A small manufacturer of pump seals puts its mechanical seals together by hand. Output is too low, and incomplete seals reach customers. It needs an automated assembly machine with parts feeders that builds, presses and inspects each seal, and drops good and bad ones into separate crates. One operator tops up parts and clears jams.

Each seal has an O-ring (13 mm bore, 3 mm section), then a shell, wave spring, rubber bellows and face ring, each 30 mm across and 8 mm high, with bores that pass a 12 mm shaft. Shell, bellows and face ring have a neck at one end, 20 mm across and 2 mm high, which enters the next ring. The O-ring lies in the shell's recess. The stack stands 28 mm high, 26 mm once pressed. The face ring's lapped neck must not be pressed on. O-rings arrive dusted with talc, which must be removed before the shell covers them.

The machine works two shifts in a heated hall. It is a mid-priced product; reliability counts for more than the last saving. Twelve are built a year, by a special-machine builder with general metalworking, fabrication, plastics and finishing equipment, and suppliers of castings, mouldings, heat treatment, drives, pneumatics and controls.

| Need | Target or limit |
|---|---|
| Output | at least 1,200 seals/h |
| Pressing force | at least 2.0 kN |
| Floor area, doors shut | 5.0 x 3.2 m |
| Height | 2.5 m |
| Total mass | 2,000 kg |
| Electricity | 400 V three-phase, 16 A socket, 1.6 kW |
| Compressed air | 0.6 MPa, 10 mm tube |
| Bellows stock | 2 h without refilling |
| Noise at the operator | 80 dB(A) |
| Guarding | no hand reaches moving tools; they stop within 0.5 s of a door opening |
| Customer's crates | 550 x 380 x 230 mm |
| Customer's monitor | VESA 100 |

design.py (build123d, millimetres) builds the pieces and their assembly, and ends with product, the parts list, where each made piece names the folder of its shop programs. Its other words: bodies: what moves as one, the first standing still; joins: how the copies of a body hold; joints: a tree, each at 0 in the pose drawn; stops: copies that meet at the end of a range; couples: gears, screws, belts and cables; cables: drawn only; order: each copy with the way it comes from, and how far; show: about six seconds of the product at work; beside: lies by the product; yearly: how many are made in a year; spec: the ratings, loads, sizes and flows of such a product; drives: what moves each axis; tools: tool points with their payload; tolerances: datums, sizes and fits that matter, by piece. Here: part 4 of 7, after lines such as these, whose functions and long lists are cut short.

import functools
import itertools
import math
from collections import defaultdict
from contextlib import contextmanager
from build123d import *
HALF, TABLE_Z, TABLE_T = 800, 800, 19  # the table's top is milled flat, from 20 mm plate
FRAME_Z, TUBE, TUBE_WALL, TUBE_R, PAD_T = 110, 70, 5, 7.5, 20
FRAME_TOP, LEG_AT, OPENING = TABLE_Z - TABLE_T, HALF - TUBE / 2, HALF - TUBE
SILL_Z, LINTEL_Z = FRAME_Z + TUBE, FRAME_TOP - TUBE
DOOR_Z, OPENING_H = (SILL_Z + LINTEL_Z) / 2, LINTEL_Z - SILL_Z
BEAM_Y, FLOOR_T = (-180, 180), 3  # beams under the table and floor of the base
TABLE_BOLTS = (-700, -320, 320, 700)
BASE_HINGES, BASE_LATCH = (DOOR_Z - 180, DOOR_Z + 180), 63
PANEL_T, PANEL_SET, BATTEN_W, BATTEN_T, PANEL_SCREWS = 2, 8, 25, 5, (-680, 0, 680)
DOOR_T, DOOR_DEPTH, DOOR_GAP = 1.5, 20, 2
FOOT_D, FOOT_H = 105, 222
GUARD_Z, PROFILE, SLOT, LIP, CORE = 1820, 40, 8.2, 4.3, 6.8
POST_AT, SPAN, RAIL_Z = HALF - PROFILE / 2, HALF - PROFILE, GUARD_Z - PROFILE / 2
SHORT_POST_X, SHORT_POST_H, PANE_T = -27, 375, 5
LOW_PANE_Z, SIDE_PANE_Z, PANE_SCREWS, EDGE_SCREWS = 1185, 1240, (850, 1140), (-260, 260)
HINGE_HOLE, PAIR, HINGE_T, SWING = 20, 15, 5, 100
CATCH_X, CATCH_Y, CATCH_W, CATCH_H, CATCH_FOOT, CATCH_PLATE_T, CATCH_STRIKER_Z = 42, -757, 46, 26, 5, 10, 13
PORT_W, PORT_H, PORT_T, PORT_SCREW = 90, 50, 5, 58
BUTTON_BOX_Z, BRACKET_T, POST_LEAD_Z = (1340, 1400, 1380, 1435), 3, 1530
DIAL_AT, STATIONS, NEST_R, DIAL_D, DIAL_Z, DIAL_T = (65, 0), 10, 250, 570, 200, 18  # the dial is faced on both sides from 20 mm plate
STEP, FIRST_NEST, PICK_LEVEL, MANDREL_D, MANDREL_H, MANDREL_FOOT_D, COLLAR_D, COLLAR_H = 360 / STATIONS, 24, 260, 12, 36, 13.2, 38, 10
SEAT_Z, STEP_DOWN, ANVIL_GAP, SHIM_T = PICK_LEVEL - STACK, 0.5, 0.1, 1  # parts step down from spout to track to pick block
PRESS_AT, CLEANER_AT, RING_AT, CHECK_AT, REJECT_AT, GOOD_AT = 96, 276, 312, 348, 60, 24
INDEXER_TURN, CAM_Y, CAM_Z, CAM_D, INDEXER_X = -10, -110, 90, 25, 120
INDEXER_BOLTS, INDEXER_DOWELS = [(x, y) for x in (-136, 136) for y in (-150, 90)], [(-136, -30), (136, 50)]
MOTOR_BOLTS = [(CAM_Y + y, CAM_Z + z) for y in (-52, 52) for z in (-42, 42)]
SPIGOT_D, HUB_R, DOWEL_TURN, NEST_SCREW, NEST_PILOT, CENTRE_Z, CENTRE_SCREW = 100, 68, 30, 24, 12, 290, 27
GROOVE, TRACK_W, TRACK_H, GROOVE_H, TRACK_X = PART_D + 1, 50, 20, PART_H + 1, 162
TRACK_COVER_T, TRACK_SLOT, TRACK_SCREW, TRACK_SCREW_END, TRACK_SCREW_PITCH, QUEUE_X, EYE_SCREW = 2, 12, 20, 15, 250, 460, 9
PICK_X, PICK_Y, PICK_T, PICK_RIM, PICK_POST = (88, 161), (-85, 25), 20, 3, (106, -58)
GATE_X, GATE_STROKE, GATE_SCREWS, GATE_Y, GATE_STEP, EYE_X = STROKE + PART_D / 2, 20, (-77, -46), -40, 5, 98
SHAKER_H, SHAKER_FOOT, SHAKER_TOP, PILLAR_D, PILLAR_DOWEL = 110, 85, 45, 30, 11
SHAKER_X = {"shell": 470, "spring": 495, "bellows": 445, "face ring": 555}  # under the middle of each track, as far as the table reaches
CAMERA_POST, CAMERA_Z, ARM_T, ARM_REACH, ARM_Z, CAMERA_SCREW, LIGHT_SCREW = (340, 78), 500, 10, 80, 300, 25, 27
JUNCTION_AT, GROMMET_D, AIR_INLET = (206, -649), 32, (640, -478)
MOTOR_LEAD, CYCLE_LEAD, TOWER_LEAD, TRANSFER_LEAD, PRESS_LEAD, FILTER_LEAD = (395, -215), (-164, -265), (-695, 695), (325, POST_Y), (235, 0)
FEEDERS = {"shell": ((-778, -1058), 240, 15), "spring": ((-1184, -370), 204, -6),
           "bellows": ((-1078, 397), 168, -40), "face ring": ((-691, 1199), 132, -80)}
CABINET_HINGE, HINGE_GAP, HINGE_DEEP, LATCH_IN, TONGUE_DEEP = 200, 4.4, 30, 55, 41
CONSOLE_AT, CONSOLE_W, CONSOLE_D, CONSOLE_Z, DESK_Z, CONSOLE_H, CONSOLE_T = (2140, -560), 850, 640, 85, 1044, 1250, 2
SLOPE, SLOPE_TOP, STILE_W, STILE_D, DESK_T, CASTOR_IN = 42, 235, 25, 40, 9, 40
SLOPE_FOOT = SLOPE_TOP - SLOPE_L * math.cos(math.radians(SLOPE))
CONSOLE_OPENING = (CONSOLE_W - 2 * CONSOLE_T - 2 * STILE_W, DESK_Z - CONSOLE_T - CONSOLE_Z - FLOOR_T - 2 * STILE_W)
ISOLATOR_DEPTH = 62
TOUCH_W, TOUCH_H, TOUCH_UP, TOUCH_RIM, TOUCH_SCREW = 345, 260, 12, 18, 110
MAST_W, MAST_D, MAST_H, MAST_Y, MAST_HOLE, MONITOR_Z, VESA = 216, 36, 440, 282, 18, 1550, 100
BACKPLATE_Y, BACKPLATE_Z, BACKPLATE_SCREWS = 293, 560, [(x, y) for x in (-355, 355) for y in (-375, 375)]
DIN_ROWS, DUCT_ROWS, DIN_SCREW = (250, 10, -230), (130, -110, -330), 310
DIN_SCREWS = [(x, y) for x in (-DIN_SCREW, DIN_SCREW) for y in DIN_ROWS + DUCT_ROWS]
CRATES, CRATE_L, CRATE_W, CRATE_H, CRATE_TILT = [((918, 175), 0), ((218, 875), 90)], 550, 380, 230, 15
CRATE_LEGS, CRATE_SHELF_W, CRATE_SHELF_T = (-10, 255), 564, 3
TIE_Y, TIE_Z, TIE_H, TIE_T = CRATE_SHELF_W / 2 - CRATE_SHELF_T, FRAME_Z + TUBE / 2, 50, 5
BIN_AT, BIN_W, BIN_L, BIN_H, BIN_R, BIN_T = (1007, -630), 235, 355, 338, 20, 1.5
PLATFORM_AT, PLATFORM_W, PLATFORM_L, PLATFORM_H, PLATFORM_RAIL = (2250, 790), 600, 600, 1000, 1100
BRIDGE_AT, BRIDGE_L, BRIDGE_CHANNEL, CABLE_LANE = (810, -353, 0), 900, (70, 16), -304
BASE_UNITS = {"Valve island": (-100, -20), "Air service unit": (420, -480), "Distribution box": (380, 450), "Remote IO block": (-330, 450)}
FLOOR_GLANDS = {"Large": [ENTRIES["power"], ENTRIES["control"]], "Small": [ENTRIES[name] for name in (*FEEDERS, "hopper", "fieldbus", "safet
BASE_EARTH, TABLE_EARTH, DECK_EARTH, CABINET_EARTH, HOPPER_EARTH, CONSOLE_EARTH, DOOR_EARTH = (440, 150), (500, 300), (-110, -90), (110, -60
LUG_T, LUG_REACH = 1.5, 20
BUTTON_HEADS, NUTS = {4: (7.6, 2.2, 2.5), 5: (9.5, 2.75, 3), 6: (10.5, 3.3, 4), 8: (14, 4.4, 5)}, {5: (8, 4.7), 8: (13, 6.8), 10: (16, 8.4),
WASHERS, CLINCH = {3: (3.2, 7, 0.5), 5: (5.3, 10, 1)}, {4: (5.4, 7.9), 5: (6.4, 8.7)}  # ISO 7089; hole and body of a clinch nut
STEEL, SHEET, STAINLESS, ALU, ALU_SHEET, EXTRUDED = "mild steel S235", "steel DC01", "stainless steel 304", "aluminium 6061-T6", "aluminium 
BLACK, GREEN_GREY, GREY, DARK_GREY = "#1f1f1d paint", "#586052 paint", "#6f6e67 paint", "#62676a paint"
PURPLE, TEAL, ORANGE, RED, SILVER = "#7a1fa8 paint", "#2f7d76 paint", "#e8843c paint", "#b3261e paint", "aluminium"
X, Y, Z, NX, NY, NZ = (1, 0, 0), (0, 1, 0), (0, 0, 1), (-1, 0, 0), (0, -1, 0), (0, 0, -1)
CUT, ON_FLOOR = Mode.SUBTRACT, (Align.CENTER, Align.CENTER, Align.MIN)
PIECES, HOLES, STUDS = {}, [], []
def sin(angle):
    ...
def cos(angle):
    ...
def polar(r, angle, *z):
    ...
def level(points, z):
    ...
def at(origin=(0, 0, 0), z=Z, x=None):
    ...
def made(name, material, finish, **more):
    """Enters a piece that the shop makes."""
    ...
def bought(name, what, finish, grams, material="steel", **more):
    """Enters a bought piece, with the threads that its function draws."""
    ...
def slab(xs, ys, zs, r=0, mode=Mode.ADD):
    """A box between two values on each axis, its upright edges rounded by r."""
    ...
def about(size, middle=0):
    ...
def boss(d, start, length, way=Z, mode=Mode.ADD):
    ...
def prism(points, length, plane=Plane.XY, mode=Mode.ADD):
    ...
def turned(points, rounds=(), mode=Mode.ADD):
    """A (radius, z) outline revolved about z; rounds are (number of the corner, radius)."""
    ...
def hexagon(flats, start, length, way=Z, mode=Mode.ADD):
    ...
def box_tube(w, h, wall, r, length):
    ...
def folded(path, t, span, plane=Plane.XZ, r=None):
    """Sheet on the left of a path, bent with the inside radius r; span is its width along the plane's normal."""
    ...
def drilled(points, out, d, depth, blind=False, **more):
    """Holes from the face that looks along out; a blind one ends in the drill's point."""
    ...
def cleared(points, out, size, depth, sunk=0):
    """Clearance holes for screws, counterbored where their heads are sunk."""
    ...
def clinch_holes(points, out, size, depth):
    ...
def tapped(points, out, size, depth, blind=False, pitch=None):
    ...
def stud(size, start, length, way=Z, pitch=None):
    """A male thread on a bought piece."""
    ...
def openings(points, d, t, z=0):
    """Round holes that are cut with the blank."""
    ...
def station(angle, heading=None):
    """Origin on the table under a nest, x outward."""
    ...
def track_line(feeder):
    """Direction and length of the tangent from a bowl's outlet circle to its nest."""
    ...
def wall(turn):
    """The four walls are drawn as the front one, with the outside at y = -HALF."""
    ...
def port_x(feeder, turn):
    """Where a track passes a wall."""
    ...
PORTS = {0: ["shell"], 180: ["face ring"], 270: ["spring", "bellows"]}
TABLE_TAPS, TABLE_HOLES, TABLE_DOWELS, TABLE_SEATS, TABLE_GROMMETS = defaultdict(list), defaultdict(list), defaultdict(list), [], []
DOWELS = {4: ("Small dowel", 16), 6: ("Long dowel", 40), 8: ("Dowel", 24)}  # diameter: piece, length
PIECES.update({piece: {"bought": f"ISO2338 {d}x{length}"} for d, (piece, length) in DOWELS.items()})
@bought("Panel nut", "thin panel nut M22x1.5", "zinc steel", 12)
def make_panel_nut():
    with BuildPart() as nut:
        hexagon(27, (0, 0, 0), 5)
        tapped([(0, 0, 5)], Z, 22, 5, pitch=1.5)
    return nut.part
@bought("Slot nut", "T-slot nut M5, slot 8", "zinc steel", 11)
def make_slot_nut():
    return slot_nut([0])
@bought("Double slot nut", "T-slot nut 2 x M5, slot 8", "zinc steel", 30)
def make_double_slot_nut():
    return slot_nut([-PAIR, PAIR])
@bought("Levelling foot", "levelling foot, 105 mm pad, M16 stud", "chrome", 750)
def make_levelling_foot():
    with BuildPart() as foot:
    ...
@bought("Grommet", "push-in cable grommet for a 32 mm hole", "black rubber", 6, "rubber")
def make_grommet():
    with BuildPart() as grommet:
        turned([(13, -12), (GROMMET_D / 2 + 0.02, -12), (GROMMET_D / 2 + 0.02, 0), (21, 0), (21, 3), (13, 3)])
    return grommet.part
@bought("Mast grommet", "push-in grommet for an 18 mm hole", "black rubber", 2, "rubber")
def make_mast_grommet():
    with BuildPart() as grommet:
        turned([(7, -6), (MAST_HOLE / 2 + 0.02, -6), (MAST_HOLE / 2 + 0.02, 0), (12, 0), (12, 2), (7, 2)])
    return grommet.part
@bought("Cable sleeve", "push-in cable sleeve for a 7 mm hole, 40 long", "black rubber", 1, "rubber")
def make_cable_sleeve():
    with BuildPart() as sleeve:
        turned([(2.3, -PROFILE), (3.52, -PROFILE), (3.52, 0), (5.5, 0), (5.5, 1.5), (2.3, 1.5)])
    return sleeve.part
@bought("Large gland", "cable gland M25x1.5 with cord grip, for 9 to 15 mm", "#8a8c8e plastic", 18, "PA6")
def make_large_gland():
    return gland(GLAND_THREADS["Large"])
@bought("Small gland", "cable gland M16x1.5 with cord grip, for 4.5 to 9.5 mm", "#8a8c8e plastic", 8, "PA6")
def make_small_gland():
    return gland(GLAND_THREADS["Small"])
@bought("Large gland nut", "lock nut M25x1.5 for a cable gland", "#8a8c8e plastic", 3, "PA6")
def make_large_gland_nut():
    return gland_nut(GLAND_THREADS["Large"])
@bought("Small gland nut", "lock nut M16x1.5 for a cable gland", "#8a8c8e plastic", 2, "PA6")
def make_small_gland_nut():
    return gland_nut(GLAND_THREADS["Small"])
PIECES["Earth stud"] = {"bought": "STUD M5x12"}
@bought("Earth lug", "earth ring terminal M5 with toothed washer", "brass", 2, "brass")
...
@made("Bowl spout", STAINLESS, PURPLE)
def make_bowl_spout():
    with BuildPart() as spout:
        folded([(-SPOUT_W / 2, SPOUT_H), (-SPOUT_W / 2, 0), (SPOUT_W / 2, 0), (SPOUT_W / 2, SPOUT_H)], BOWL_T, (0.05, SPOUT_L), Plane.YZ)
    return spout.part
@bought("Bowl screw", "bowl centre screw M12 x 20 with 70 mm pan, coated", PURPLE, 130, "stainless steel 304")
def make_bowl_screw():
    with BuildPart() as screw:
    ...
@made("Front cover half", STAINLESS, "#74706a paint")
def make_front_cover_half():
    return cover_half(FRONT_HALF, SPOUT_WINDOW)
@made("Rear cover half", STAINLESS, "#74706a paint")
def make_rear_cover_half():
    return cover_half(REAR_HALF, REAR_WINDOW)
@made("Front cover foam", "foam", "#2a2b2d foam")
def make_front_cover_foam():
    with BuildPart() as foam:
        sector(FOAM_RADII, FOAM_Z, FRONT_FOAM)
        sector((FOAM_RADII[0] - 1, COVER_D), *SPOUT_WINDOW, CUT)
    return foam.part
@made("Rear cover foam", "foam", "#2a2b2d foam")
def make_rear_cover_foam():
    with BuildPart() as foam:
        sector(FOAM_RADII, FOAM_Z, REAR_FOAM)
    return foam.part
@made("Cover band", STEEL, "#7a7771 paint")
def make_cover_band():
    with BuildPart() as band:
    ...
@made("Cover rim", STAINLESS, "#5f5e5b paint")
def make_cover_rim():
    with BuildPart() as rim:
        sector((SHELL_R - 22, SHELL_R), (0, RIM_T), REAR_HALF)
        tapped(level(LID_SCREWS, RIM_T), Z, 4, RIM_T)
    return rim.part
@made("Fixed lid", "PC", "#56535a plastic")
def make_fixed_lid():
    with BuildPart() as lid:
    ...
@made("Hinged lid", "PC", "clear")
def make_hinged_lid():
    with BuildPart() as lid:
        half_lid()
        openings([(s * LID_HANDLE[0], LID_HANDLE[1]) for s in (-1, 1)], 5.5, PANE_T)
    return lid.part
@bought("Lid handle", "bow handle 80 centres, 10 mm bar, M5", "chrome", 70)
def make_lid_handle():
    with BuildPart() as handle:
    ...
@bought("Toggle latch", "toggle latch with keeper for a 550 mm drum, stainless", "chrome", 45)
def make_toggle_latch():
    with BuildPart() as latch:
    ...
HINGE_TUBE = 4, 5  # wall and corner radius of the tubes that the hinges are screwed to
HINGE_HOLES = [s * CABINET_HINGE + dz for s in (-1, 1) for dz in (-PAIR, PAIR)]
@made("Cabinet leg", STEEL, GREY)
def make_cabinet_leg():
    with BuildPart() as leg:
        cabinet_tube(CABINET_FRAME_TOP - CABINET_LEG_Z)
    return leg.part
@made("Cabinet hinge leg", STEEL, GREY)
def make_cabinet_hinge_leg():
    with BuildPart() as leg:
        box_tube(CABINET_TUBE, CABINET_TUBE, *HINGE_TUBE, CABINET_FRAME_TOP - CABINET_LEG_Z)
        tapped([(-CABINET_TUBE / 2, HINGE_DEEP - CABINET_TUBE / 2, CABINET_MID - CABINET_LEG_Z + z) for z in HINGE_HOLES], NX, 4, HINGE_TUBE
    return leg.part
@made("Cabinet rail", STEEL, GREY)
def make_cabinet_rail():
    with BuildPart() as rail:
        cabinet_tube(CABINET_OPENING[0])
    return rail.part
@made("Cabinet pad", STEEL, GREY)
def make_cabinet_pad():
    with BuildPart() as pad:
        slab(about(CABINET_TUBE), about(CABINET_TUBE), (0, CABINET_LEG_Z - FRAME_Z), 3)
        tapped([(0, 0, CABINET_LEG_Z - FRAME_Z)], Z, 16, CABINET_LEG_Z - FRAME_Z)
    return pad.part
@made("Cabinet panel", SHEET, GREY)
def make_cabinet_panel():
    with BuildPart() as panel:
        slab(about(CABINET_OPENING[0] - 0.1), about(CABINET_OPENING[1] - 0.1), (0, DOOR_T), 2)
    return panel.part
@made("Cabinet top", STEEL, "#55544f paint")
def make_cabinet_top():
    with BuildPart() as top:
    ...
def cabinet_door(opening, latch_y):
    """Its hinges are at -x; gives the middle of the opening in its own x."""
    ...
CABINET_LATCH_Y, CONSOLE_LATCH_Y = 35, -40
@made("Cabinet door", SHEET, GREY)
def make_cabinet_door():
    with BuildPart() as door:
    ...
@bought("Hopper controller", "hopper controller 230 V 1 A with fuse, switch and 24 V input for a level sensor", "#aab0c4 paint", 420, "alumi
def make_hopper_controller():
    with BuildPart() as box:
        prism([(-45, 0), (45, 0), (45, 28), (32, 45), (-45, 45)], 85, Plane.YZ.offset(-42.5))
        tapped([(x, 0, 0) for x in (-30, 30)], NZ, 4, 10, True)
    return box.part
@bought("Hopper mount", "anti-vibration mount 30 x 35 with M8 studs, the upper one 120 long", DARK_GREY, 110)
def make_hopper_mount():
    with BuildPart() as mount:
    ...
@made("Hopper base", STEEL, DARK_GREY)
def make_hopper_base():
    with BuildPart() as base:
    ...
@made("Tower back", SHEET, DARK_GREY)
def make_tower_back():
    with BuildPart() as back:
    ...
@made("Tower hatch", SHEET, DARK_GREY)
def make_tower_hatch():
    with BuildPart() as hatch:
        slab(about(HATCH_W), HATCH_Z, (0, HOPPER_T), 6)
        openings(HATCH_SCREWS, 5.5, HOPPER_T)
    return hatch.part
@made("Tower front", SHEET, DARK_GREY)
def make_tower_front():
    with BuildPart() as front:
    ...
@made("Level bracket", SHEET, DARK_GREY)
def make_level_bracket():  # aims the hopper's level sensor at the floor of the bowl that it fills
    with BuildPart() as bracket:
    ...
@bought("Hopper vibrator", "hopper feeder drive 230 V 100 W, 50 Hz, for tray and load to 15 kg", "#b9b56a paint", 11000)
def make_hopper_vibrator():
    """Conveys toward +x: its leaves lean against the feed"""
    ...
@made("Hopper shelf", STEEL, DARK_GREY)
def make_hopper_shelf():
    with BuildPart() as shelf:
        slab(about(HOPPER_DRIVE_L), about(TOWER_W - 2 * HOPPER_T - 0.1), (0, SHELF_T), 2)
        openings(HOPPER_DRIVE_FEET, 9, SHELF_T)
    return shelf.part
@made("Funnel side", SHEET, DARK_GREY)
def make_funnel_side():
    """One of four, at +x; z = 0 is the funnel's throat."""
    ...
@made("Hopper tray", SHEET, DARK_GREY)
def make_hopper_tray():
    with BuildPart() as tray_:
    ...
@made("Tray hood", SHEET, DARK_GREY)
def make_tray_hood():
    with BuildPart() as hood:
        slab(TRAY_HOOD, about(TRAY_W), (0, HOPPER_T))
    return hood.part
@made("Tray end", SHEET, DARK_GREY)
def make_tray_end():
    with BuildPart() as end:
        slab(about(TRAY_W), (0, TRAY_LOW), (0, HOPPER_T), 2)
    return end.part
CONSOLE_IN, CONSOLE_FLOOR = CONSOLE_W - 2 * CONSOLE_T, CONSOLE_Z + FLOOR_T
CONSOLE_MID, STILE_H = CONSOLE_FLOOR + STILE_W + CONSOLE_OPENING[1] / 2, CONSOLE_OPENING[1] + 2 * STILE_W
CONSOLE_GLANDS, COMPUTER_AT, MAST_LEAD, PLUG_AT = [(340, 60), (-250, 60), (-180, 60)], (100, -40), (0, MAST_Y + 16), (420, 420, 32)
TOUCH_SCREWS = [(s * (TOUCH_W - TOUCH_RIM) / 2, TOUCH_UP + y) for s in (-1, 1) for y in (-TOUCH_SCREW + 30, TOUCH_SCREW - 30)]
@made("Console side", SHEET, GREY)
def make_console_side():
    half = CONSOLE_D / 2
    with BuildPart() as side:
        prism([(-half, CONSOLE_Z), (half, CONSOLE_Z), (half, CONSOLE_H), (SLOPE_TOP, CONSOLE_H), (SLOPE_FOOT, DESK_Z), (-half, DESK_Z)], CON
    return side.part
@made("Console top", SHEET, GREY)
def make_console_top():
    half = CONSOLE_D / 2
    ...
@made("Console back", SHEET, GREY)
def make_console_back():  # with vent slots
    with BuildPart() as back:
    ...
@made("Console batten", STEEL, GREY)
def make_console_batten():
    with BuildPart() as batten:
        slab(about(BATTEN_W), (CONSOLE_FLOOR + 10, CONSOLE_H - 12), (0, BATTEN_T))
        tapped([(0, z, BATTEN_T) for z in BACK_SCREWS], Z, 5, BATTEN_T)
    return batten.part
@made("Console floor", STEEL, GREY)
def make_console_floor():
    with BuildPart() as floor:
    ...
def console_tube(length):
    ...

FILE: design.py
@made("Console stile", STEEL, "#7b7c78 paint")
def make_console_stile():
    with BuildPart() as stile:
        console_tube(STILE_H)
    return stile.part


@made("Console hinge stile", STEEL, "#7b7c78 paint")
def make_console_hinge_stile():
    with BuildPart() as stile:
        box_tube(STILE_W, STILE_D, *HINGE_TUBE, STILE_H)
        tapped([(STILE_W / 2, HINGE_DEEP - STILE_D / 2, STILE_H / 2 + z) for z in HINGE_HOLES], X, 4, HINGE_TUBE[0])
    return stile.part


@made("Console rail", STEEL, "#7b7c78 paint")
def make_console_rail():
    with BuildPart() as rail:
        console_tube(CONSOLE_OPENING[0])
    return rail.part


MAST_BEAM_Y, MAST_BEAM_Z = CONSOLE_D / 2 - CONSOLE_T - BATTEN_T - 1 - STILE_D / 2, CONSOLE_H - CONSOLE_T - STILE_W / 2


@made("Mast beam", STEEL, GREY)
def make_mast_beam():  # carries the monitor's mast, under the top
    with BuildPart() as beam:
        console_tube(CONSOLE_IN)
        drilled([(STILE_W / 2, MAST_BEAM_Y - MAST_LEAD[1], CONSOLE_IN / 2)], X, MAST_HOLE, STILE_W)
    return beam.part


@made("Console door", SHEET, GREY)
def make_console_door():
    with BuildPart() as door:
        cabinet_door(CONSOLE_OPENING, CONSOLE_LATCH_Y)
    return door.part


DESK_SECTION = [(-CONSOLE_D / 2, 0), (SLOPE_FOOT - 1.5, 0), (SLOPE_FOOT - 1.5 + DESK_T * cos(SLOPE) / sin(SLOPE), DESK_T), (-CONSOLE_D / 2, DESK_T)]


@made("Desk", "plywood", "#e39448 paint")
def make_desk():
    with BuildPart() as desk:
        prism(DESK_SECTION, CONSOLE_W, Plane.YZ.offset(-CONSOLE_W / 2))
    return desk.part


@made("Monitor mast", SHEET, "#57554f paint")
def make_monitor_mast():
    with BuildPart() as mast:
        folded([(-MAST_W / 2, MAST_D), (-MAST_W / 2, 0), (MAST_W / 2, 0), (MAST_W / 2, MAST_D)], CONSOLE_T, (0, MAST_H), Plane.XY)
        for x in (-VESA / 2, VESA / 2):  # VESA 100
            for z in (-VESA / 2, VESA / 2):
                boss(4.5, (x, 0, MONITOR_Z - CONSOLE_H + z), CONSOLE_T, Y, CUT)
        boss(24, (0, 0, MONITOR_Z - CONSOLE_H - 90), CONSOLE_T, Y, CUT)
    return mast.part


@made("Mast cap", SHEET, "#57554f paint")
def make_mast_cap():
    with BuildPart() as cap:
        slab(about(MAST_W), (0, MAST_D), (0, CONSOLE_T), 2)
    return cap.part


MONITOR, TOUCH = "21.5 inch monitor 24 V 25 W, one lead for supply and picture, VESA 100", "15 inch touch panel 24 V 20 W"


@bought("Monitor", MONITOR, "#4d4d4b plastic", 2600, "ABS")
def make_monitor():
    with BuildPart() as monitor:
        slab(about(440), about(240), (0, 28), 10)
        slab(about(494), about(288), (28, 45), 5)
        slab(about(478), about(266), (43, 45), mode=CUT)
        tapped([(x, y, 0) for x in (-VESA / 2, VESA / 2) for y in (-VESA / 2, VESA / 2)], NZ, 4, 10, True)
    return monitor.part

@bought("Monitor screen", MONITOR, "#1c96e0 plastic", 700, "glass")
def make_monitor_screen():
    with BuildPart() as screen:
        slab(about(475.8), about(263.8), (43, 44.5))
    return screen.part


@bought("Touch panel", TOUCH, "#4a5052 plastic", 2300, "ABS")
def make_touch_panel():
    with BuildPart() as panel:
        slab(about(TOUCH_W), about(TOUCH_H), (0, 14), 4)
        slab(about(TOUCH_W - 2 * TOUCH_RIM - 1), about(TOUCH_H - 2 * TOUCH_RIM - 1), (-45, 0), 3)
        slab(about(284), about(186), (12, 14), mode=CUT)
        tapped([(x, y - TOUCH_UP, 0) for x, y in TOUCH_SCREWS], NZ, 4, 10, True)
    return panel.part


@bought("Touch screen", TOUCH, "#34467e plastic", 300, "glass")
def make_touch_screen():
    with BuildPart() as screen:
        slab(about(281.8), about(183.8), (12, 13.5))
    return screen.part


def panel_body():
    stud(22, (0, 0, 0), 14, NZ, 1.5)
    boss(20, (0, 0, -14), 30, NZ)


@bought("Selector switch", "selector switch 22 mm, 24 V", "#5c4a22 plastic", 45, "PA6")
def make_selector_switch():
    with BuildPart() as switch:
        panel_body()
        boss(30, (0, 0, 0), 12)
        slab(about(9), about(30), (12, 30), 4)
    return switch.part


@bought("Start button", "lit push button 22 mm, 24 V", "#4e8a52 plastic", 40, "PA6")
def make_start_button():
    with BuildPart() as button:
        panel_body()
        turned([(0, 0), (15, 0), (15, 16), (13, 16), (13, 26), (0, 27)])
    return button.part


@bought("Stop button", "emergency stop button 22 mm, two channels, 24 V", "#c01010 plastic", 55, "PA6")
def make_stop_button():
    with BuildPart() as button:
        panel_body()
        turned([(0, 0), (15, 0), (15, 20), (21, 26), (21, 36), (0, 41)])
    return button.part


@bought("Main switch block", "contact block of the rotary isolator, three poles and neutral, 400 V 20 A", "#3a3c40 plastic", 150, "PA6")
def make_main_switch_block():
    with BuildPart() as block:
        slab(about(50), about(50), (-ISOLATOR_DEPTH, -CONSOLE_T), 3)
        tapped([(0, 0, -CONSOLE_T)], Z, 22, 14, True, 1.5)
    return block.part


@bought("Main switch", "lockable handle of the rotary isolator, for a 22 mm hole", "#a9adb8 plastic", 70, "PA6")
def make_main_switch():
    with BuildPart() as switch:
        stud(22, (0, 0, 0), 14, NZ, 1.5)
        slab(about(66), about(66), (0, 12), 5)
        boss(58, (0, 0, 12), 12)
        slab(about(12), (-36, 22), (24, 40), 4)
    return switch.part


@bought("Castor", "swivel castor 64 mm with brake, M10 stem", "#b9b8b0 paint", 380)
def make_castor():
    with BuildPart() as castor:
        boss(64, (-14, -30, 32), 28, X)
        for x in (-20, 17):
            prism([(-42, 24), (-20, 24), (24, 72), (-30, 72)], 3, Plane.YZ.offset(x))
        boss(8, (-20, -30, 32), 40, X)
        boss(60, (0, 0, 70), CONSOLE_Z - 70)
        slab(about(30), (-72, -24), (66, 72), 3)
        stud(10, (0, 0, CONSOLE_Z), 18)
    return castor.part


@made("Backplate spacer", STEEL, GREY)
def make_backplate_spacer():
    high = CONSOLE_D / 2 - CONSOLE_T - BACKPLATE_Y - 2
    with BuildPart() as spacer:
        boss(20, (0, 0, 0), high)
        tapped([(0, 0, high)], Z, 6, 12, True)
    return spacer.part


@made("Backplate", "galvanised steel DX51D", "zinc steel")
def make_backplate():
    with BuildPart() as plate:
        slab(about(750), about(790), (0, 2), 5)
        openings(BACKPLATE_SCREWS, 6.6, 2)
        clinch_holes(level(DIN_SCREWS, 2), Z, 4, 2)
    return plate.part


@bought("DIN rail", "top-hat rail EN 60715, 35 x 7.5, 660 long", "zinc steel", 220)
def make_din_rail():
    half = [(13.5, 0), (13.5, 6.5), (17.5, 6.5), (17.5, 7.5), (12.5, 7.5), (12.5, 1)]
    with BuildPart() as rail:
        prism(half + [(-y, z) for y, z in half[::-1]], 660, Plane.YZ.offset(-330))
        cleared([(x, 0, 1) for x in (-DIN_SCREW, DIN_SCREW)], Z, 4, 1)
    return rail.part


@bought("Wiring duct", "slotted wiring duct 40 x 60, 660 long", "#9b9da3 plastic", 260, "PVC")
def make_wiring_duct():
    with BuildPart() as duct:
        slab(about(660), about(40), (0, 60))
        slab(about(660), about(37), (1.5, 60), mode=CUT)
        with Locations((0, 0, 15)), GridLocations(40, 0, 16, 1):
            Box(14, 40, 45, align=ON_FLOOR, mode=CUT)
        cleared([(x, 0, 1.5) for x in (-DIN_SCREW, DIN_SCREW)], Z, 4, 1.5)
    return duct.part


# width, height, depth, terminals in a row
DEVICE_SIZES = {"Breakers": (162, 84, 76, 9), "DC supply": (63, 125, 120, 4), "Inverter": (72, 142, 140, 5), "Contactor": (45, 78, 90, 5),
                "PLC": (240, 100, 82, 20), "Safety relay": (45, 100, 115, 5), "Relay board": (170, 88, 56, 16), "Terminal strip": (420, 60, 48, 40)}


def rail_device(w, h, depth, poles):
    """Snaps over the rail's lips, with a row of terminals above and below; z = 0 is the backplate"""
    with BuildPart() as device:
        slab(about(w), about(h), (7.5, depth - 18))
        slab(about(w), about(h - 36), (depth - 18, depth))
        for s in (-1, 1):
            prism([(s * y, z) for y, z in ((17.6, 7.5), (17.6, 6.45), (16.7, 6.45), (16.7, 4), (17.8, 1), (19.2, 1), (19.2, 7.5))], w, Plane.YZ.offset(-w / 2))
        with Locations((0, 0, depth - 22)), GridLocations(w / poles, h - 18, poles, 2):
            Cylinder(2.2, 4, align=ON_FLOOR, mode=CUT)
    return device.part


@bought("Breakers", "circuit breakers 400 V: 16 A main with 30 mA residual-current trip, 4 A inverter, 6 A feeders, 2 A controls", "#e6e6e0 plastic", 1100, "PA6")
def make_breakers():
    return rail_device(*DEVICE_SIZES["Breakers"])


@bought("DC supply", "power supply 230 V to 24 V 10 A", "#8f8a78 paint", 1000, "aluminium")
def make_dc_supply():
    return rail_device(*DEVICE_SIZES["DC supply"])


@bought("Inverter", "frequency inverter 400 V 0.4 kW with safe torque off", "#2e3136 plastic", 1200, "ABS")
def make_inverter():
    return rail_device(*DEVICE_SIZES["Inverter"])


@bought("Contactor", "contactor 400 V 9 A, four poles and a mirror contact, coil 24 V", "#d8d8d2 plastic", 350, "PA6")
def make_contactor():
    return rail_device(*DEVICE_SIZES["Contactor"])


@bought("PLC", "PLC 24 V 12 W, 40 inputs, 32 outputs, fieldbus master and Ethernet port", "#3c3a40 plastic", 900, "ABS")
def make_plc():
    return rail_device(*DEVICE_SIZES["PLC"])


@bought("Safety relay", "safety relay 24 V, two channels, four outputs of 4 A, manual reset", "#e2c21c plastic", 240, "PA6")
def make_safety_relay():
    return rail_device(*DEVICE_SIZES["Safety relay"])


@bought("Relay board", "relay board, 8 relays 24 V, contacts 230 V 10 A", "#2d7a44 plastic", 420, "PA6")
def make_relay_board():
    return rail_device(*DEVICE_SIZES["Relay board"])


@bought("Terminal strip", "terminal strip, 40 terminals with earth bar and six 24 V fuses of 4 A, 400 V 24 A", "#a9aaa6 plastic", 600, "PA6")
def make_terminal_strip():
    return rail_device(*DEVICE_SIZES["Terminal strip"])


@bought("Mains plug", "CEE plug 400 V 16 A, five poles", "#b3261e plastic", 160, "PA6")
def make_mains_plug():
    with BuildPart() as plug:
        turned([(0, 0), (14, 0), (16, 25), (27, 40), (32, 85), (32, 95), (28, 95), (28, 132), (25, 132), (25, 97), (0, 97)])
        for a in range(0, 360, 72):
            boss(5, polar(13.25, a, 97), 30)
    return plug.part


@bought("Vision computer", "fanless industrial computer 24 V 60 W with two GigE ports", "#26272a anodised", 3200, "aluminium")
def make_vision_computer():
    with BuildPart() as computer:
        eared_base(UNIT_LENGTH["Vision computer"], 160)
        slab(about(236), about(180), (4, 66), 4)
        with Locations((0, 0, 66)), GridLocations(14, 0, 16, 1):
            Box(3, 170, 14, align=ON_FLOOR)
    return computer.part


# ------------------------------------------------------------------ crates on their stands, floor bin
SHELF_X, SHELF_DROP = (5, CRATE_W - 19), 95


@bought("Crate", "stacking crate 550 x 380 x 230", "#4a6fb5 plastic", 1900, "PP")
def make_crate():
    with BuildPart() as crate:
        for wall_t, floor, mode in ((0, 0, Mode.ADD), (3, 3, CUT)):
            with BuildSketch(Plane.XY.offset(floor)):
                RectangleRounded(CRATE_W - 44 - 2 * wall_t, CRATE_L - 44 - 2 * wall_t, 14 - wall_t)
            with BuildSketch(Plane.XY.offset(CRATE_H)):
                RectangleRounded(CRATE_W - 26 - 2 * wall_t, CRATE_L - 26 - 2 * wall_t, 14 - wall_t)
            loft(mode=mode)
            if not wall_t:
                slab(about(CRATE_W), about(CRATE_L), (CRATE_H - 14, CRATE_H), 16)
                with Locations((0, 0, 20)), GridLocations(75, 0, 4, 1):
                    Box(4, CRATE_L - 14, CRATE_H - 30, align=ON_FLOOR)
                with Locations((0, 0, 20)), GridLocations(0, 85, 1, 6):
                    Box(CRATE_W - 14, 4, CRATE_H - 30, align=ON_FLOOR)
        slab(about(66), about(CRATE_L), (CRATE_H - 55, CRATE_H - 28), mode=CUT)
    return crate.part


CRATE_TILTED = Pos(0, 0, TABLE_Z) * Rot(0, CRATE_TILT, 0) * Pos(0, 0, -CRATE_H)


def crate_leg_top(x):
    """Height of the leg that stands x outward of the crate's inner rim."""
    under = CRATE_TILTED.position
    return math.floor(under.Z - (x + PROFILE / 2 - under.X) * sin(CRATE_TILT) / cos(CRATE_TILT) - 8)


def crate_leg_screws():
    return [(x, crate_leg_top(x) - 28) for x in CRATE_LEGS]


@made("Crate shelf", SHEET, BLACK)
def make_crate_shelf():
    """z = 0 is its upper face."""
    half, t = CRATE_SHELF_W / 2, CRATE_SHELF_T
    with BuildPart() as shelf:
        folded([(half, -SHELF_DROP), (half, 0), (-half, 0), (-half, -SHELF_DROP)], t, (SHELF_X[0], SHELF_X[1] - 10), Plane.YZ)
        folded([(SHELF_X[1] - 20, -t), (SHELF_X[1] + t, -t), (SHELF_X[1] + t, 18)], t, about(CRATE_SHELF_W - 120))
        for x, z in crate_leg_screws():
            for dz in (-PAIR, PAIR):
                boss(5.5, (CRATE_TILTED.inverse() * Pos(x, -half, z + dz)).position, CRATE_SHELF_W, Y, CUT)
    return shelf.part


@made("Long crate leg", EXTRUDED, SILVER)
def make_long_crate_leg():
    with BuildPart() as leg:
        profile_bar(crate_leg_top(CRATE_LEGS[0]), 0)
    return leg.part


@made("Short crate leg", EXTRUDED, SILVER)
def make_short_crate_leg():
    with BuildPart() as leg:
        profile_bar(crate_leg_top(CRATE_LEGS[1]), 0)
    return leg.part


TIE_HOLES = [max(place) + CRATE_LEGS[0] - HALF for place, _ in CRATES]  # the two stands' legs, from the base's face


@made("Stand tie", STEEL, BLACK)
def make_stand_tie():  # keeps a crate's stand from tipping when the crate is drawn
    with BuildPart() as tie:
        slab((0, max(TIE_HOLES) + 12), about(TIE_H), (0, TIE_T))
        openings([(x, y) for x in TIE_HOLES for y in (-PAIR, PAIR)], 5.5, TIE_T)
    return tie.part


BIN_HANDLE, BIN_DRAIN = (55, 38, 6, 12), (50, 40)  # handle: half width, reach, wire, bend radius


def bin_half(drain):
    with BuildPart() as half:
        folded([(-BIN_W / 2, 0), (-BIN_W / 2, -BIN_L / 2), (BIN_W / 2, -BIN_L / 2), (BIN_W / 2, 0)], BIN_T, (0, BIN_H - 2), Plane.XY, BIN_R)
        if drain:
            boss(12.2, (BIN_DRAIN[0], -BIN_L / 2, BIN_DRAIN[1]), BIN_T, Y, CUT)
    return half.part


@made("Bin front", STAINLESS, "#9c9bb0 paint")
def make_bin_front():
    return bin_half(True)


@made("Bin back", STAINLESS, "#9c9bb0 paint")
def make_bin_back():
    return bin_half(False)


@made("Bin plate", STAINLESS, "#45465a paint")
def make_bin_plate():
    with BuildPart() as plate:
        slab(about(BIN_W), about(BIN_L), (0, 2), BIN_R + BIN_T)
    return plate.part


@made("Bin handle", STAINLESS, "stainless steel")
def make_bin_handle():
    half, reach, wire, radius = BIN_HANDLE
    with BuildPart() as handle:
        with BuildLine(Plane.XZ) as bow:
            FilletPolyline((-half, 0), (-half, reach), (half, reach), (half, 0), radius=radius)
        with BuildSketch(Plane(bow.line @ 0, z_dir=bow.line % 0)):
            Circle(wire / 2)
        sweep()
    return handle.part


@bought("Drain plug", "weld-in drain boss with plug, 12 mm", "#55554e paint", 30, "stainless steel 304")
def make_drain_plug():
    with BuildPart() as plug:
        boss(12, (0, 0, 0), 4, NZ)
        boss(22, (0, 0, 0), 8)
        hexagon(14, (0, 0, 8), 12)
    return plug.part


# ------------------------------------------------------------------ filling platform, scoop and floor cover
@bought("Filling platform", "wheeled platform, deck 600 x 600 at 1.0 m, with three treads, handrails and braked wheels", "#c9ccd0 paint", 40000, "aluminium")
def make_filling_platform():
    """Its treads rise toward +y, where the deck starts at y = 0."""
    top = PLATFORM_H + PLATFORM_RAIL
    with BuildPart() as platform:
        slab(about(PLATFORM_W), (0, PLATFORM_L), (PLATFORM_H - 40, PLATFORM_H))
        for k in (1, 2, 3):
            slab(about(PLATFORM_W), (200 * k - 800, 200 * k - 600), (250 * k - 30, 250 * k))
        for z in (PLATFORM_H + PLATFORM_RAIL / 2, top):
            slab(about(PLATFORM_W), (PLATFORM_L - 40, PLATFORM_L), (z - 40, z))
        for x in (-PLATFORM_W / 2, PLATFORM_W / 2):
            side = Plane.YZ.offset(x - 15)
            prism([(-700, 50), (-620, 50), (20, 850), (20, 950)], 30, side)
            prism([(-600, 1150), (20, 1925), (20, 1975), (-600, 1200)], 30, side)
            slab(about(30, x), about(40, -600), (100, 1200))
            for y in (20, PLATFORM_L - 20):
                slab(about(40, x), about(40, y), (50, top))
            for y in (-660, 20, PLATFORM_L - 20):
                boss(100, (x - 15, y, 50), 30, X)
            for z in (PLATFORM_H + PLATFORM_RAIL / 2, top):
                slab(about(40, x), (0, PLATFORM_L), (z - 40, z))
    return platform.part


@bought("Scoop", "scoop for O-rings, 500 long", "white plastic", 200, "PP")
def make_scoop():
    with BuildPart() as scoop:
        slab(about(90), (0, 160), (0, 60))
        slab(about(84), (3, 170), (3, 70), mode=CUT)
        slab(about(24), (-340, 2), (0, 20))
    return scoop.part


@bought("Floor cover", "self-adhesive floor cable cover with ramped sides, channel 70 x 16, 900 long", SILVER, 3600, "aluminium")
def make_floor_cover():
    with BuildPart() as cover:
        prism([(-85, 0), (85, 0), (85, 2), (45, 20), (-45, 20), (-85, 2)], BRIDGE_L, Plane.YZ)
        slab((0, BRIDGE_L), about(BRIDGE_CHANNEL[0]), (0, BRIDGE_CHANNEL[1]), mode=CUT)
    return cover.part


# ------------------------------------------------------------------ assembly: places, bodies, joins and order
PLACES, BODIES = defaultdict(list), defaultdict(list, frame=[])
JOINS, JOINTS, STOPS, COUPLES, DRIVES, TOOLS, CABLES, BENCHES = [], [], [], [], [], [], [], [[]]
STANDARDS = {"Socket screw": "ISO4762", "Button screw": "ISO7380", "Countersunk screw": "ISO10642", "Set screw": "ISO4026",
             "Nut": "ISO4032", "Lock nut": "ISO7040", "Clinch nut": "CLINCH", "Washer": "ISO7089"}

# Screws and studs that shake or travel (feeders, vibrators, tracks, hopper tray, transfer units, ram, dial, set screws) are set with medium thread-locker.


class Site:
    """A frame in which pieces are put, one step of the order after the other."""

    def __init__(self, frame=Location(), body="frame"):
        self.frame, self.body = frame, body

    def sub(self, place=Location(), body=None):
        return Site(self.frame * place, body or self.body)

    def on(self, body):
        return Site(self.frame, body)

    def point(self, *xyz):
        return [round(v, 4) for v in (self.frame * Pos(*xyz)).position]

    def way(self, way):
        return [round(v, 6) for v in (self.frame * Pos(*way)).position - self.frame.position]

    def step(self, way=Z, travel=60, path=None):
        how = {"path": [self.way(move) for move in path]} if path else {"from": self.way(way), "travel": travel}
        BENCHES[-1].append({"put": [], **(how if BENCHES[-1] else {})})
        return BENCHES[-1][-1]

    def add(self, step, piece, place=Location(), body=None):
        PLACES[piece].append(self.frame * (place if isinstance(place, Location) else Pos(*place)))
        name = f"{piece}-{len(PLACES[piece])}"
        BODIES[body or self.body].append(name)
        step["put"].append(name)
        return name

    def put(self, piece, place=Location(), way=Z, travel=60, path=None):
        return self.add(self.step(way, travel, path), piece, place)

    def put_all(self, piece, places, way=Z, travel=60, path=None):
        step = self.step(way, travel, path)
        return [self.add(step, piece, place) for place in places]

    def unit(self, parts, way=Z, travel=60):
        """The parts of one bought unit, each as (piece, place) or (piece, place, body)."""
        step = self.step(way, travel)
        return [self.add(step, *part) for part in parts]

    def screws(self, size, length, points, out=Z, kind="Socket screw", path=None):
        PIECES[piece := f"{kind} M{size}x{length}"] = {"bought": f"{STANDARDS[kind]} M{size}x{length}"}
        return self.put_all(piece, [at(point, out) for point in points], out, length + 2, path)

    def buttons(self, size, length, points, out=Z, path=None):
        return self.screws(size, length, points, out, "Button screw", path)

    def nuts(self, size, points, out=Z, travel=30, path=None, kind="Nut"):
        PIECES[piece := f"{kind} M{size}"] = {"bought": f"{STANDARDS[kind]} M{size}"}
        return self.put_all(piece, [at(point, out) for point in points], out, travel, path)

    def clinch_nuts(self, size, points, out, sheet):
        for nut in self.nuts(size, points, out, 10, kind="Clinch nut"):
            join("press", nut, sheet)

    def washers(self, size, points, out):
        """Gives the places of the screws' heads."""
        self.nuts(size, points, out, 10, kind="Washer")
        return [tuple(Vector(point) + Vector(out) * WASHERS[size][2]) for point in points]

    @contextmanager
    def group(self, name, way=Z, travel=100, path=None):
        BENCHES.append([])
        yield
        steps = BENCHES.pop()
        BENCHES[-1].append({"group": name, "steps": steps})
        first = all("group" in step for step in BENCHES[-1])
        step = self.step(way, travel, path)
        step["put"].append("@" + name)
        if first:
            for key in ("from", "travel", "path"):
                step.pop(key, None)

    def joint(self, name, kind, moves, origin, axis, span=None, stops=(), **more):
        JOINTS.append({"name": name, "type": kind, "on": self.body, "moves": moves, "at": self.point(*origin), "axis": self.way(axis), **({"range": list(span)} if span else {}), **more})
        STOPS.extend({"joint": name, "at": end, "between": list(pair)} for end, pair in zip(span or (), stops))

    def flat(self, points):
        return [tuple(self.point(x, y, 0)[:2]) for x, y in points]

    def bolt_down(self, size, length, points, z):
        """Screws from above into the table."""
        TABLE_TAPS[size] += self.flat(points)
        return self.screws(size, length, level(points, z))

    def bolt_up(self, size, length, points):
        """Screws from under the table."""
        TABLE_HOLES[size] += self.flat(points)
        return WORLD.screws(size, length, level(self.flat(points), FRAME_TOP), NZ, path=[(0, 0, -150), (2 * HALF, 0, 0)])

    def dowels(self, d, points, into, way=Z):
        """points: where their pressed ends lie."""
        for pin in self.put_all(DOWELS[d][0], [at(point, way) for point in points], way, DOWELS[d][1]):
            join("press", pin, into)

    def table_dowels(self, d, points):
        TABLE_DOWELS[d] += self.flat(points)
        self.dowels(d, level(points, -DOWELS[d][1] / 2), "Table plate-1")

    def pillar(self, piece, point):
        """Screwed to the table; then both are reamed together and dowelled, from below."""
        bar, pins = self.put(piece, (*point, 0)), self.flat(beside_screw(*point))
        self.bolt_up(8, 35, [point])
        TABLE_DOWELS[4] += pins
        for pin in TABLE.put_all(DOWELS[4][0], level(pins, -DOWELS[4][1] / 2), path=[(0, 0, -170), (2 * HALF, 0, 0)]):
            join("press", pin, "Table plate-1")
        return bar

    def pin_on(self, bar, point, length):
        """What a pillar carries is screwed on and aligned to its nest first; then both are reamed together and dowelled."""
        self.dowels(4, level(beside_screw(*point), length - DOWELS[4][1] / 2), bar)

    def grommet(self, x, y):
        TABLE_GROMMETS.extend(self.flat([(x, y)]))
        join("press", self.put("Grommet", (x, y, 0), Z, 20), "Table plate-1")

    def run(self, *points):
        """Corners of a cable that move with this site's body."""
        return [(self.body, Vector(self.point(*point))) for point in points]


def join(how, copy, *others):
    JOINS.extend([copy, other, how] for other in others)
    return copy


def weld(copy, *others):
    return join("weld", copy, *others)


def drive(joint, by, rated, peak, speed, **more):
    DRIVES.append({"joint": joint, "by": list(by), "rated": rated, "peak": peak, "speed": speed, **more})


WORLD, TABLE = Site(), Site(Pos(0, 0, TABLE_Z))
EARTHS, CORNERS = {}, [(-1, -1), (1, -1), (1, 1), (-1, 1)]


def fit_feet(site, points, nut_z):
    """Lock nuts go on the studs first, and the feet are screwed in from below."""
    for k, (x, y) in enumerate(points):
        with site.group(f"foot {len(PLACES['Levelling foot']) + 1}", NZ, FOOT_H - nut_z):
            site.put("Levelling foot", (x, y, 0))
            site.nuts(16, [(x, y, nut_z - NUTS[16][1])], Z, FOOT_H - nut_z + 20)


def fit_glands(site, size, points, z, path):
    site.put_all(f"{size} gland", level(points, z), path=path)
    site.put_all(f"{size} gland nut", [at(point, NZ) for point in level(points, z - FLOOR_T)], NZ, 20)


def press_stud(site, sheet, t):
    join("press", site.put("Earth stud", (0, 0, -t), NZ, 15), sheet)
    return site


def fit_earth(name, site, stud=False, path=None):
    """site: origin on the bare metal, z away from it, x the way the wire leaves."""
    EARTHS[name] = site
    site.put("Earth lug", travel=20, path=path)
    if stud:
        site.nuts(5, [(0, 0, LUG_T)], travel=20, path=path)
    else:
        site.buttons(5, 8, [(0, 0, LUG_T)], path=path)


def fit_latch(door, name, pieces, turn):
    """door: origin in the latch's hole, z outward, x toward the door's free edge."""
    body, housing = f"{name} latch", Rot(0, 0, turn)
    fixed, lever = door.unit([(pieces[0], housing), (pieces[1], housing, body)], Z, 55)
    door.put("Panel nut", (0, 0, -DOOR_T - 5), NZ, 50)
    door.joint(body, "hinge", body, (0, 0, 0), Z, (0, 90), [(fixed, lever)] * 2, holds_by=[fixed, lever])
    return door.on(body)


def fit_tongue(latch, way_out):
    """The tongue goes on from inside, once the door hangs."""
    latch.put("Latch tongue", (0, 0, -TONGUE_DEEP - 3), path=[(0, 0, -10), *way_out])
    latch.buttons(5, 10, [(0, 0, -TONGUE_DEEP - 3)], NZ, [(0, 0, -15), *way_out])
    return {"after": {latch.body: 90}}


def fit_hinges(line, body, heights):
    """line: origin on the hinges' line, z outward, x over the door; gives the leaves of the last hinge."""
    for y in heights:
        leaves = line.unit([("Hinge fixed leaf", Pos(0, y, 0)), ("Hinge moving leaf", Pos(0, y, 0), body)], Z, 30)
    return leaves


def build_base():
    rails, turns = defaultdict(list), (0, 90, 180, 270)
    legs = [WORLD.put(piece, (x * LEG_AT, y * LEG_AT, LEG_Z), Z, 700) for piece, (x, y) in zip(("Left front leg", "Right front leg", "Rear leg", "Rear leg"), CORNERS)]

    def fit_rails(piece, z):
        for k, turn in enumerate(turns):
            rails[turn].append(weld(WORLD.sub(wall(turn)).put(piece, at((-OPENING, -LEG_AT, z), X, Y), NY, 100), legs[k], legs[(k + 1) % 4]))

    fit_rails("Base rail", FRAME_Z + TUBE / 2)
    deck = WORLD.sub(Pos(0, 0, SILL_Z + FLOOR_T))
    with WORLD.group("base floor", Z, 650):
        floor = weld(WORLD.put("Base floor", (0, 0, SILL_Z)), *[rails[turn][0] for turn in turns])
        WORLD.clinch_nuts(5, level(FLOOR_NUTS, SILL_Z), NZ, floor)
        earth = press_stud(deck.sub(Pos(*BASE_EARTH) * Rot(0, 0, 90)), floor, FLOOR_T)
    fit_rails("Table rail", FRAME_TOP - TUBE / 2)
    for leg, pad in zip(legs, WORLD.put_all("Foot pad", [(x * LEG_AT, y * LEG_AT, FRAME_Z) for x, y in CORNERS], NZ, 30)):
        weld(pad, leg)
    for beam in WORLD.put_all("Base rail", [at((-OPENING, y, FRAME_TOP - TUBE / 2), X, Y) for y in BEAM_Y], Z, 100):
        weld(beam, rails[90][1], rails[270][1])
    mullion = weld(WORLD.put("Mullion", (0, DOOR_DEPTH + 10.1 - HALF, SILL_Z), NY, 60), *rails[0])
    for turn in (90, 180, 270):
        side = WORLD.sub(wall(turn))
        battens = side.put_all("Panel batten", [at((0, PANEL_SET + BATTEN_T - HALF, DOOR_Z + s * (OPENING_H - BATTEN_W) / 2), NY) for s in (-1, 1)], NY, 30)
        for batten, rail in zip(battens, rails[turn]):
            weld(batten, rail)
    for place, turn in CRATES:
        ties = [at((HALF - max(place), side * TIE_Y, TIE_Z), (0, side, 0), X) for side in (-1, 1)]
        for tie in WORLD.sub(Pos(*place) * Rot(0, 0, turn)).put_all("Stand tie", ties, X, 20):
            weld(tie, rails[turn + 90][0])
    fit_feet(WORLD, [(x * LEG_AT, y * LEG_AT) for x, y in CORNERS], FRAME_Z)
    for piece, middle in BASE_UNITS.items():
        deck.put(piece, (*middle, 0), Z, 650)
        deck.screws(5, 10, level(ears(piece, middle), 4))
    deck.put("Air coupling", (*AIR_INLET, -FLOOR_T), NZ, 30)
    deck.put("Panel nut", (*AIR_INLET, 0), Z, 650)
    for size, points in FLOOR_GLANDS.items():
        fit_glands(deck, size, points, 0, [(0, 0, 650)])
    fit_earth("base", earth, stud=True)
    with WORLD.group("table plate"):
        WORLD.put("Table plate", (0, 0, FRAME_TOP))
        WORLD.put("Side post", (-POST_AT, 0, TABLE_Z))
        WORLD.screws(8, 40, [(-POST_AT, 0, FRAME_TOP)], NZ, "Countersunk screw")
    for side, strip in ((-1, "Front table strip"), (1, "Rear table strip")):
        with WORLD.group(strip.lower()):
            WORLD.put(strip, (0, side * LEG_AT, FRAME_TOP))
            WORLD.put_all("Corner post", [(x, side * POST_AT, TABLE_Z) for x in (-POST_AT, POST_AT)])
            WORLD.put("Short post", (SHORT_POST_X, side * POST_AT, TABLE_Z))
            WORLD.screws(8, 40, [(x, side * POST_AT, FRAME_TOP) for x in (-POST_AT, SHORT_POST_X, POST_AT)], NZ, "Countersunk screw")
    for turn in turns:
        WORLD.sub(wall(turn)).screws(8, 20, [(x, -LEG_AT, FRAME_TOP - TUBE_WALL) for x in TABLE_BOLTS], NZ, path=[(0, 0, -150), (0, -100, 0)])
    TABLE_TAPS[5].append(TABLE_EARTH)
    fit_earth("table", WORLD.sub(at((*TABLE_EARTH, FRAME_TOP), NZ, X)), path=[(0, 0, 150), (HALF, 0, 0)])
    return mullion


def close_base(mullion):
    join("glue", WORLD.put("Door magnet", at((-18, DOOR_DEPTH + 0.1 - HALF, DOOR_Z), NY), NY, 40), mullion)
    for hand, piece, swing in ((-1, "Left base door", LEFT_BASE_SWING), (1, "Right base door", SWING)):
        name = piece.lower()
        line = WORLD.sub(at((hand * OPENING, -HALF, DOOR_Z), NY, (-hand, 0, 0)))
        door, holes = line.on(name), [z - DOOR_Z + dz for z in BASE_HINGES for dz in (-PAIR, PAIR)]
        with line.group(name, Z, 80):
            leaf = door.put(piece, at((OPENING / 2, 0, 0), NZ, X))
            leaves = fit_hinges(line, name, [z - DOOR_Z for z in BASE_HINGES])
            door.buttons(5, 8, door.washers(5, [(HINGE_HOLE, y, -DOOR_T) for y in holes], NZ), NZ)
            latch = fit_latch(door.sub(Pos(OPENING - BASE_LATCH, -30, 0)), name, ("Latch housing", "Latch lever"), 180) if hand > 0 else None
        line.buttons(5, 12, [(-HINGE_HOLE, y, HINGE_T) for y in holes])
        after = fit_tongue(latch, [(0, 0, -80), (-2 * HALF, 0, 0)]) if latch else {}
        line.joint(name, "hinge", name, (0, 0, HINGE_T), NY, (0, swing), [(leaf, mullion), (leaf, leaves[0])][:2 if swing == SWING else 1], **after)
    for turn in (90, 180, 270):
        side = WORLD.sub(wall(turn))
        side.put("Base panel", at((0, PANEL_SET - HALF, DOOR_Z), NY), NY, 30)
        side.buttons(5, 8, [(x, PANEL_SET - PANEL_T - HALF, DOOR_Z + s * (OPENING_H - BATTEN_W) / 2) for x in PANEL_SCREWS for s in (-1, 1)], NY)


LEFT_BASE_SWING = 30  # then it meets the front feeder's deck
INDEXER_SITE = TABLE.sub(Pos(*DIAL_AT) * Rot(0, 0, INDEXER_TURN))
TABLE_SLOT = INDEXER_SITE.flat(INDEXER_DOWELS[::-1])  # under the second dowel, pointing at the first


def build_dial():
    centre, box = TABLE.sub(Pos(*DIAL_AT)), INDEXER_SITE
    shaft = at((0, CAM_Y, CAM_Z), X, Y)
    box.table_dowels(8, INDEXER_DOWELS[:1])
    housing, turret, camshaft, *_ = box.unit([("Indexer housing", Location()), ("Indexer turret", Location(), "dial"), ("Camshaft", shaft, "camshaft"),
                                       *[("Turret bearing", Pos(0, 0, z)) for z in TURRET_BEARINGS], *[("Cam bearing", shaft * Pos(0, 0, x)) for x in CAM_BEARINGS]], Z, 320)
    box.dowels(8, level(INDEXER_DOWELS[1:], -DOWELS[8][1] / 2), housing)  # through the foot into the table's slot
    box.bolt_down(12, 35, INDEXER_BOLTS, 20)
    flange = shaft * Pos(0, 0, INDEXER_X)
    motor = box.unit([("Gearmotor", flange), ("Gearmotor output", flange, "camshaft")], X, 80)
    box.screws(8, 25, [(INDEXER_X + 12, y, z) for y, z in MOTOR_BOLTS], X)
    cam = box.sub(shaft * Pos(0, 0, CYCLE_X - 6), "camshaft")
    cam.put("Cycle cam", way=NZ, travel=30)
    cam.screws(6, 12, [(23.5, 0, 6)], X, "Set screw")
    stay = box.sub(at((CYCLE_X, CYCLE_Y, 0), Z, NY))
    with stay.group("cycle switch", X, 60):
        stay.put("Cycle switch bracket")
        stay.put("Cycle switch", at((BRACKET_T, 0, CAM_Z), X), X, 30)
        stay.put("Switch nut", at((0, 0, CAM_Z), NX), NX, 30)
    stay.bolt_down(6, 16, [(x, 0) for x in CYCLE_SCREWS], BRACKET_T)
    press = WORLD.sub(station(PRESS_AT))
    press.put("Anvil shim")
    press.put("Anvil", (0, 0, SHIM_T))
    press.bolt_up(10, 40, [(0, 0)])
    dial = centre.on("dial")
    box.on("dial").dowels(8, [polar(HUB_R, DOWEL_TURN, DIAL_Z - 12)], turret)
    dial.put("Dial", (0, 0, DIAL_Z), Z, 110)
    box.on("dial").screws(8, 35, [polar(HUB_R, a, DIAL_Z + DIAL_T) for a in range(0, 360, 60)])
    nests = [Rot(0, 0, a) * Pos(NEST_R, 0, DIAL_Z + DIAL_T) for a in NEST_ANGLES]
    for body, collar in zip(dial.put_all("Nest", nests, Z, 20), dial.put_all("Nest collar", [nest * Pos(0, 0, NEST_FLANGE) for nest in nests], Z, 50)):
        join("press", collar, body)
    dial.screws(5, 25, [tuple((nest * Pos(0, y, NEST_FLANGE)).position) for nest in nests for y in (-NEST_SCREW, NEST_SCREW)])
    box.put("Centre disc", (0, 0, CENTRE_Z))
    box.screws(6, 20, [(0, y, CENTRE_Z + ARM_T) for y in (-CENTRE_SCREW, CENTRE_SCREW)])
    centre.joint("dial", "hinge", "dial", (0, 0, DIAL_Z), NZ)
    box.joint("camshaft", "hinge", "camshaft", (0, CAM_Y, CAM_Z), X)
    # The cam moves the dial through 270 degrees of its turn and locks it for 90; the couple runs evenly
    COUPLES.append({"follows": "camshaft", "drive": "dial", "ratio": STATIONS, "between": [camshaft, turret], "unit": True})
    drive("dial", motor, 85, 170, 60, brake=True)  # 25 N m at the camshaft, on the cam's steepest part
    box.grommet(*MOTOR_LEAD)
    box.grommet(*CYCLE_LEAD)
    TABLE.grommet(*TOWER_LEAD)


def build_low_panes(post_nuts):
    for turn, (piece, posts, top) in LOW_PANES.items():
        side = WORLD.sub(wall(turn))
        ports = [port_x(feeder, turn) for feeder in PORTS[turn]]
        with side.group(piece.lower(), NY, 30):
            side.put(piece, at((0, -HALF, TABLE_Z), NY))
            side.put_all("Port plate", [at((x, -HALF - PANE_T, PORT_Z), NY) for x in ports], NY, 10)
            side.buttons(5, 10, [(x + dx, -HALF, PORT_Z) for x in ports for dx in (-PORT_SCREW, PORT_SCREW)], Y)
        holes = [(x, z) for x in posts for z in PANE_SCREWS]
        for x, z in holes:
            side.add(post_nuts, "Slot nut", at((x, -HALF, z), NY))
        side.buttons(5, 16, [(x, -HALF - PANE_T, z) for x, z in holes + [(x, TABLE_Z - TABLE_T / 2) for x in EDGE_SCREWS if turn == 270]], NY)
        middle = min(posts, key=abs)
        side.put("Side catch plate" if turn == 270 else "Catch plate", (middle, -POST_AT, top - CATCH_PLATE_T), Z, 20)
        side.screws(8, 30, [(middle, -POST_AT, top)], Z, "Countersunk screw")


def build_track(feeder):
    site = WORLD.sub(station(FEEDERS[feeder][1], track_line(feeder)[0] + 180))
    middle = SHAKER_X[feeder]
    feet = [(middle + x, 0) for x in (-SHAKER_FOOT, SHAKER_FOOT)]
    site.put_all("Vibrator pillar", level(feet, 0))
    site.bolt_up(8, 35, feet)
    bar = site.pillar("Pick pillar", PICK_POST)
    site.put("Linear vibrator", Pos(middle, 0, TRACK_Z - SHAKER_H) * Rot(0, 0, 180))  # conveys toward the dial
    site.screws(8, 35, level(feet, TRACK_Z - SHAKER_H + 20))
    rail, (*holes, queue), lid = site.sub(Pos(TRACK_X, 0, TRACK_Z)), cover_holes(feeder), TRACK_H + TRACK_COVER_T
    with rail.group(f"{feeder} track", X, track_length(feeder) + 60):
        rail.put(f"{feeder.capitalize()} track")
        rail.put(f"{feeder.capitalize()} track cover", (0, 0, TRACK_H), Z, 10)
        rail.buttons(4, 8, level(holes, lid))
    site.screws(5, 16, [(middle + x, 0, PICK_LEVEL + STEP_DOWN - 5.5) for x in (-SHAKER_TOP, SHAKER_TOP)])
    rail.put("Part sensor", (queue[0], queue[1] - EYE_SCREW, lid))  # stops the bowl while the queue reaches back to here
    rail.screws(4, 20, [(*queue, lid + 12)])
    top, seat, name = PICK_Z + PICK_T, PICK_Z + GATE_SEAT, f"{feeder} escapement"
    site.put("Pick block", (0, 0, PICK_Z))
    site.screws(8, 20, [(*PICK_POST, seat - 9)])
    site.pin_on(bar, PICK_POST, PICK_Z)
    gate = site.unit([("Escapement cylinder", Pos(GATE_X, 0, seat)), ("Escapement pin", Pos(GATE_X, 0, seat), name)])
    site.screws(4, 25, [(GATE_X + x, y, seat + 16) for x, y in zip((-8, 8), GATE_SCREWS)])
    site.put("Part sensor", (EYE_X, 0, top))
    site.screws(4, 20, [(EYE_X, EYE_SCREW, top + 12)])
    site.joint(name, "slide", name, (GATE_X, 0, seat + 8), Y, (0, GATE_STROKE), [gate] * 2)
    drive(name, gate, 33, 39, 100)
    return site
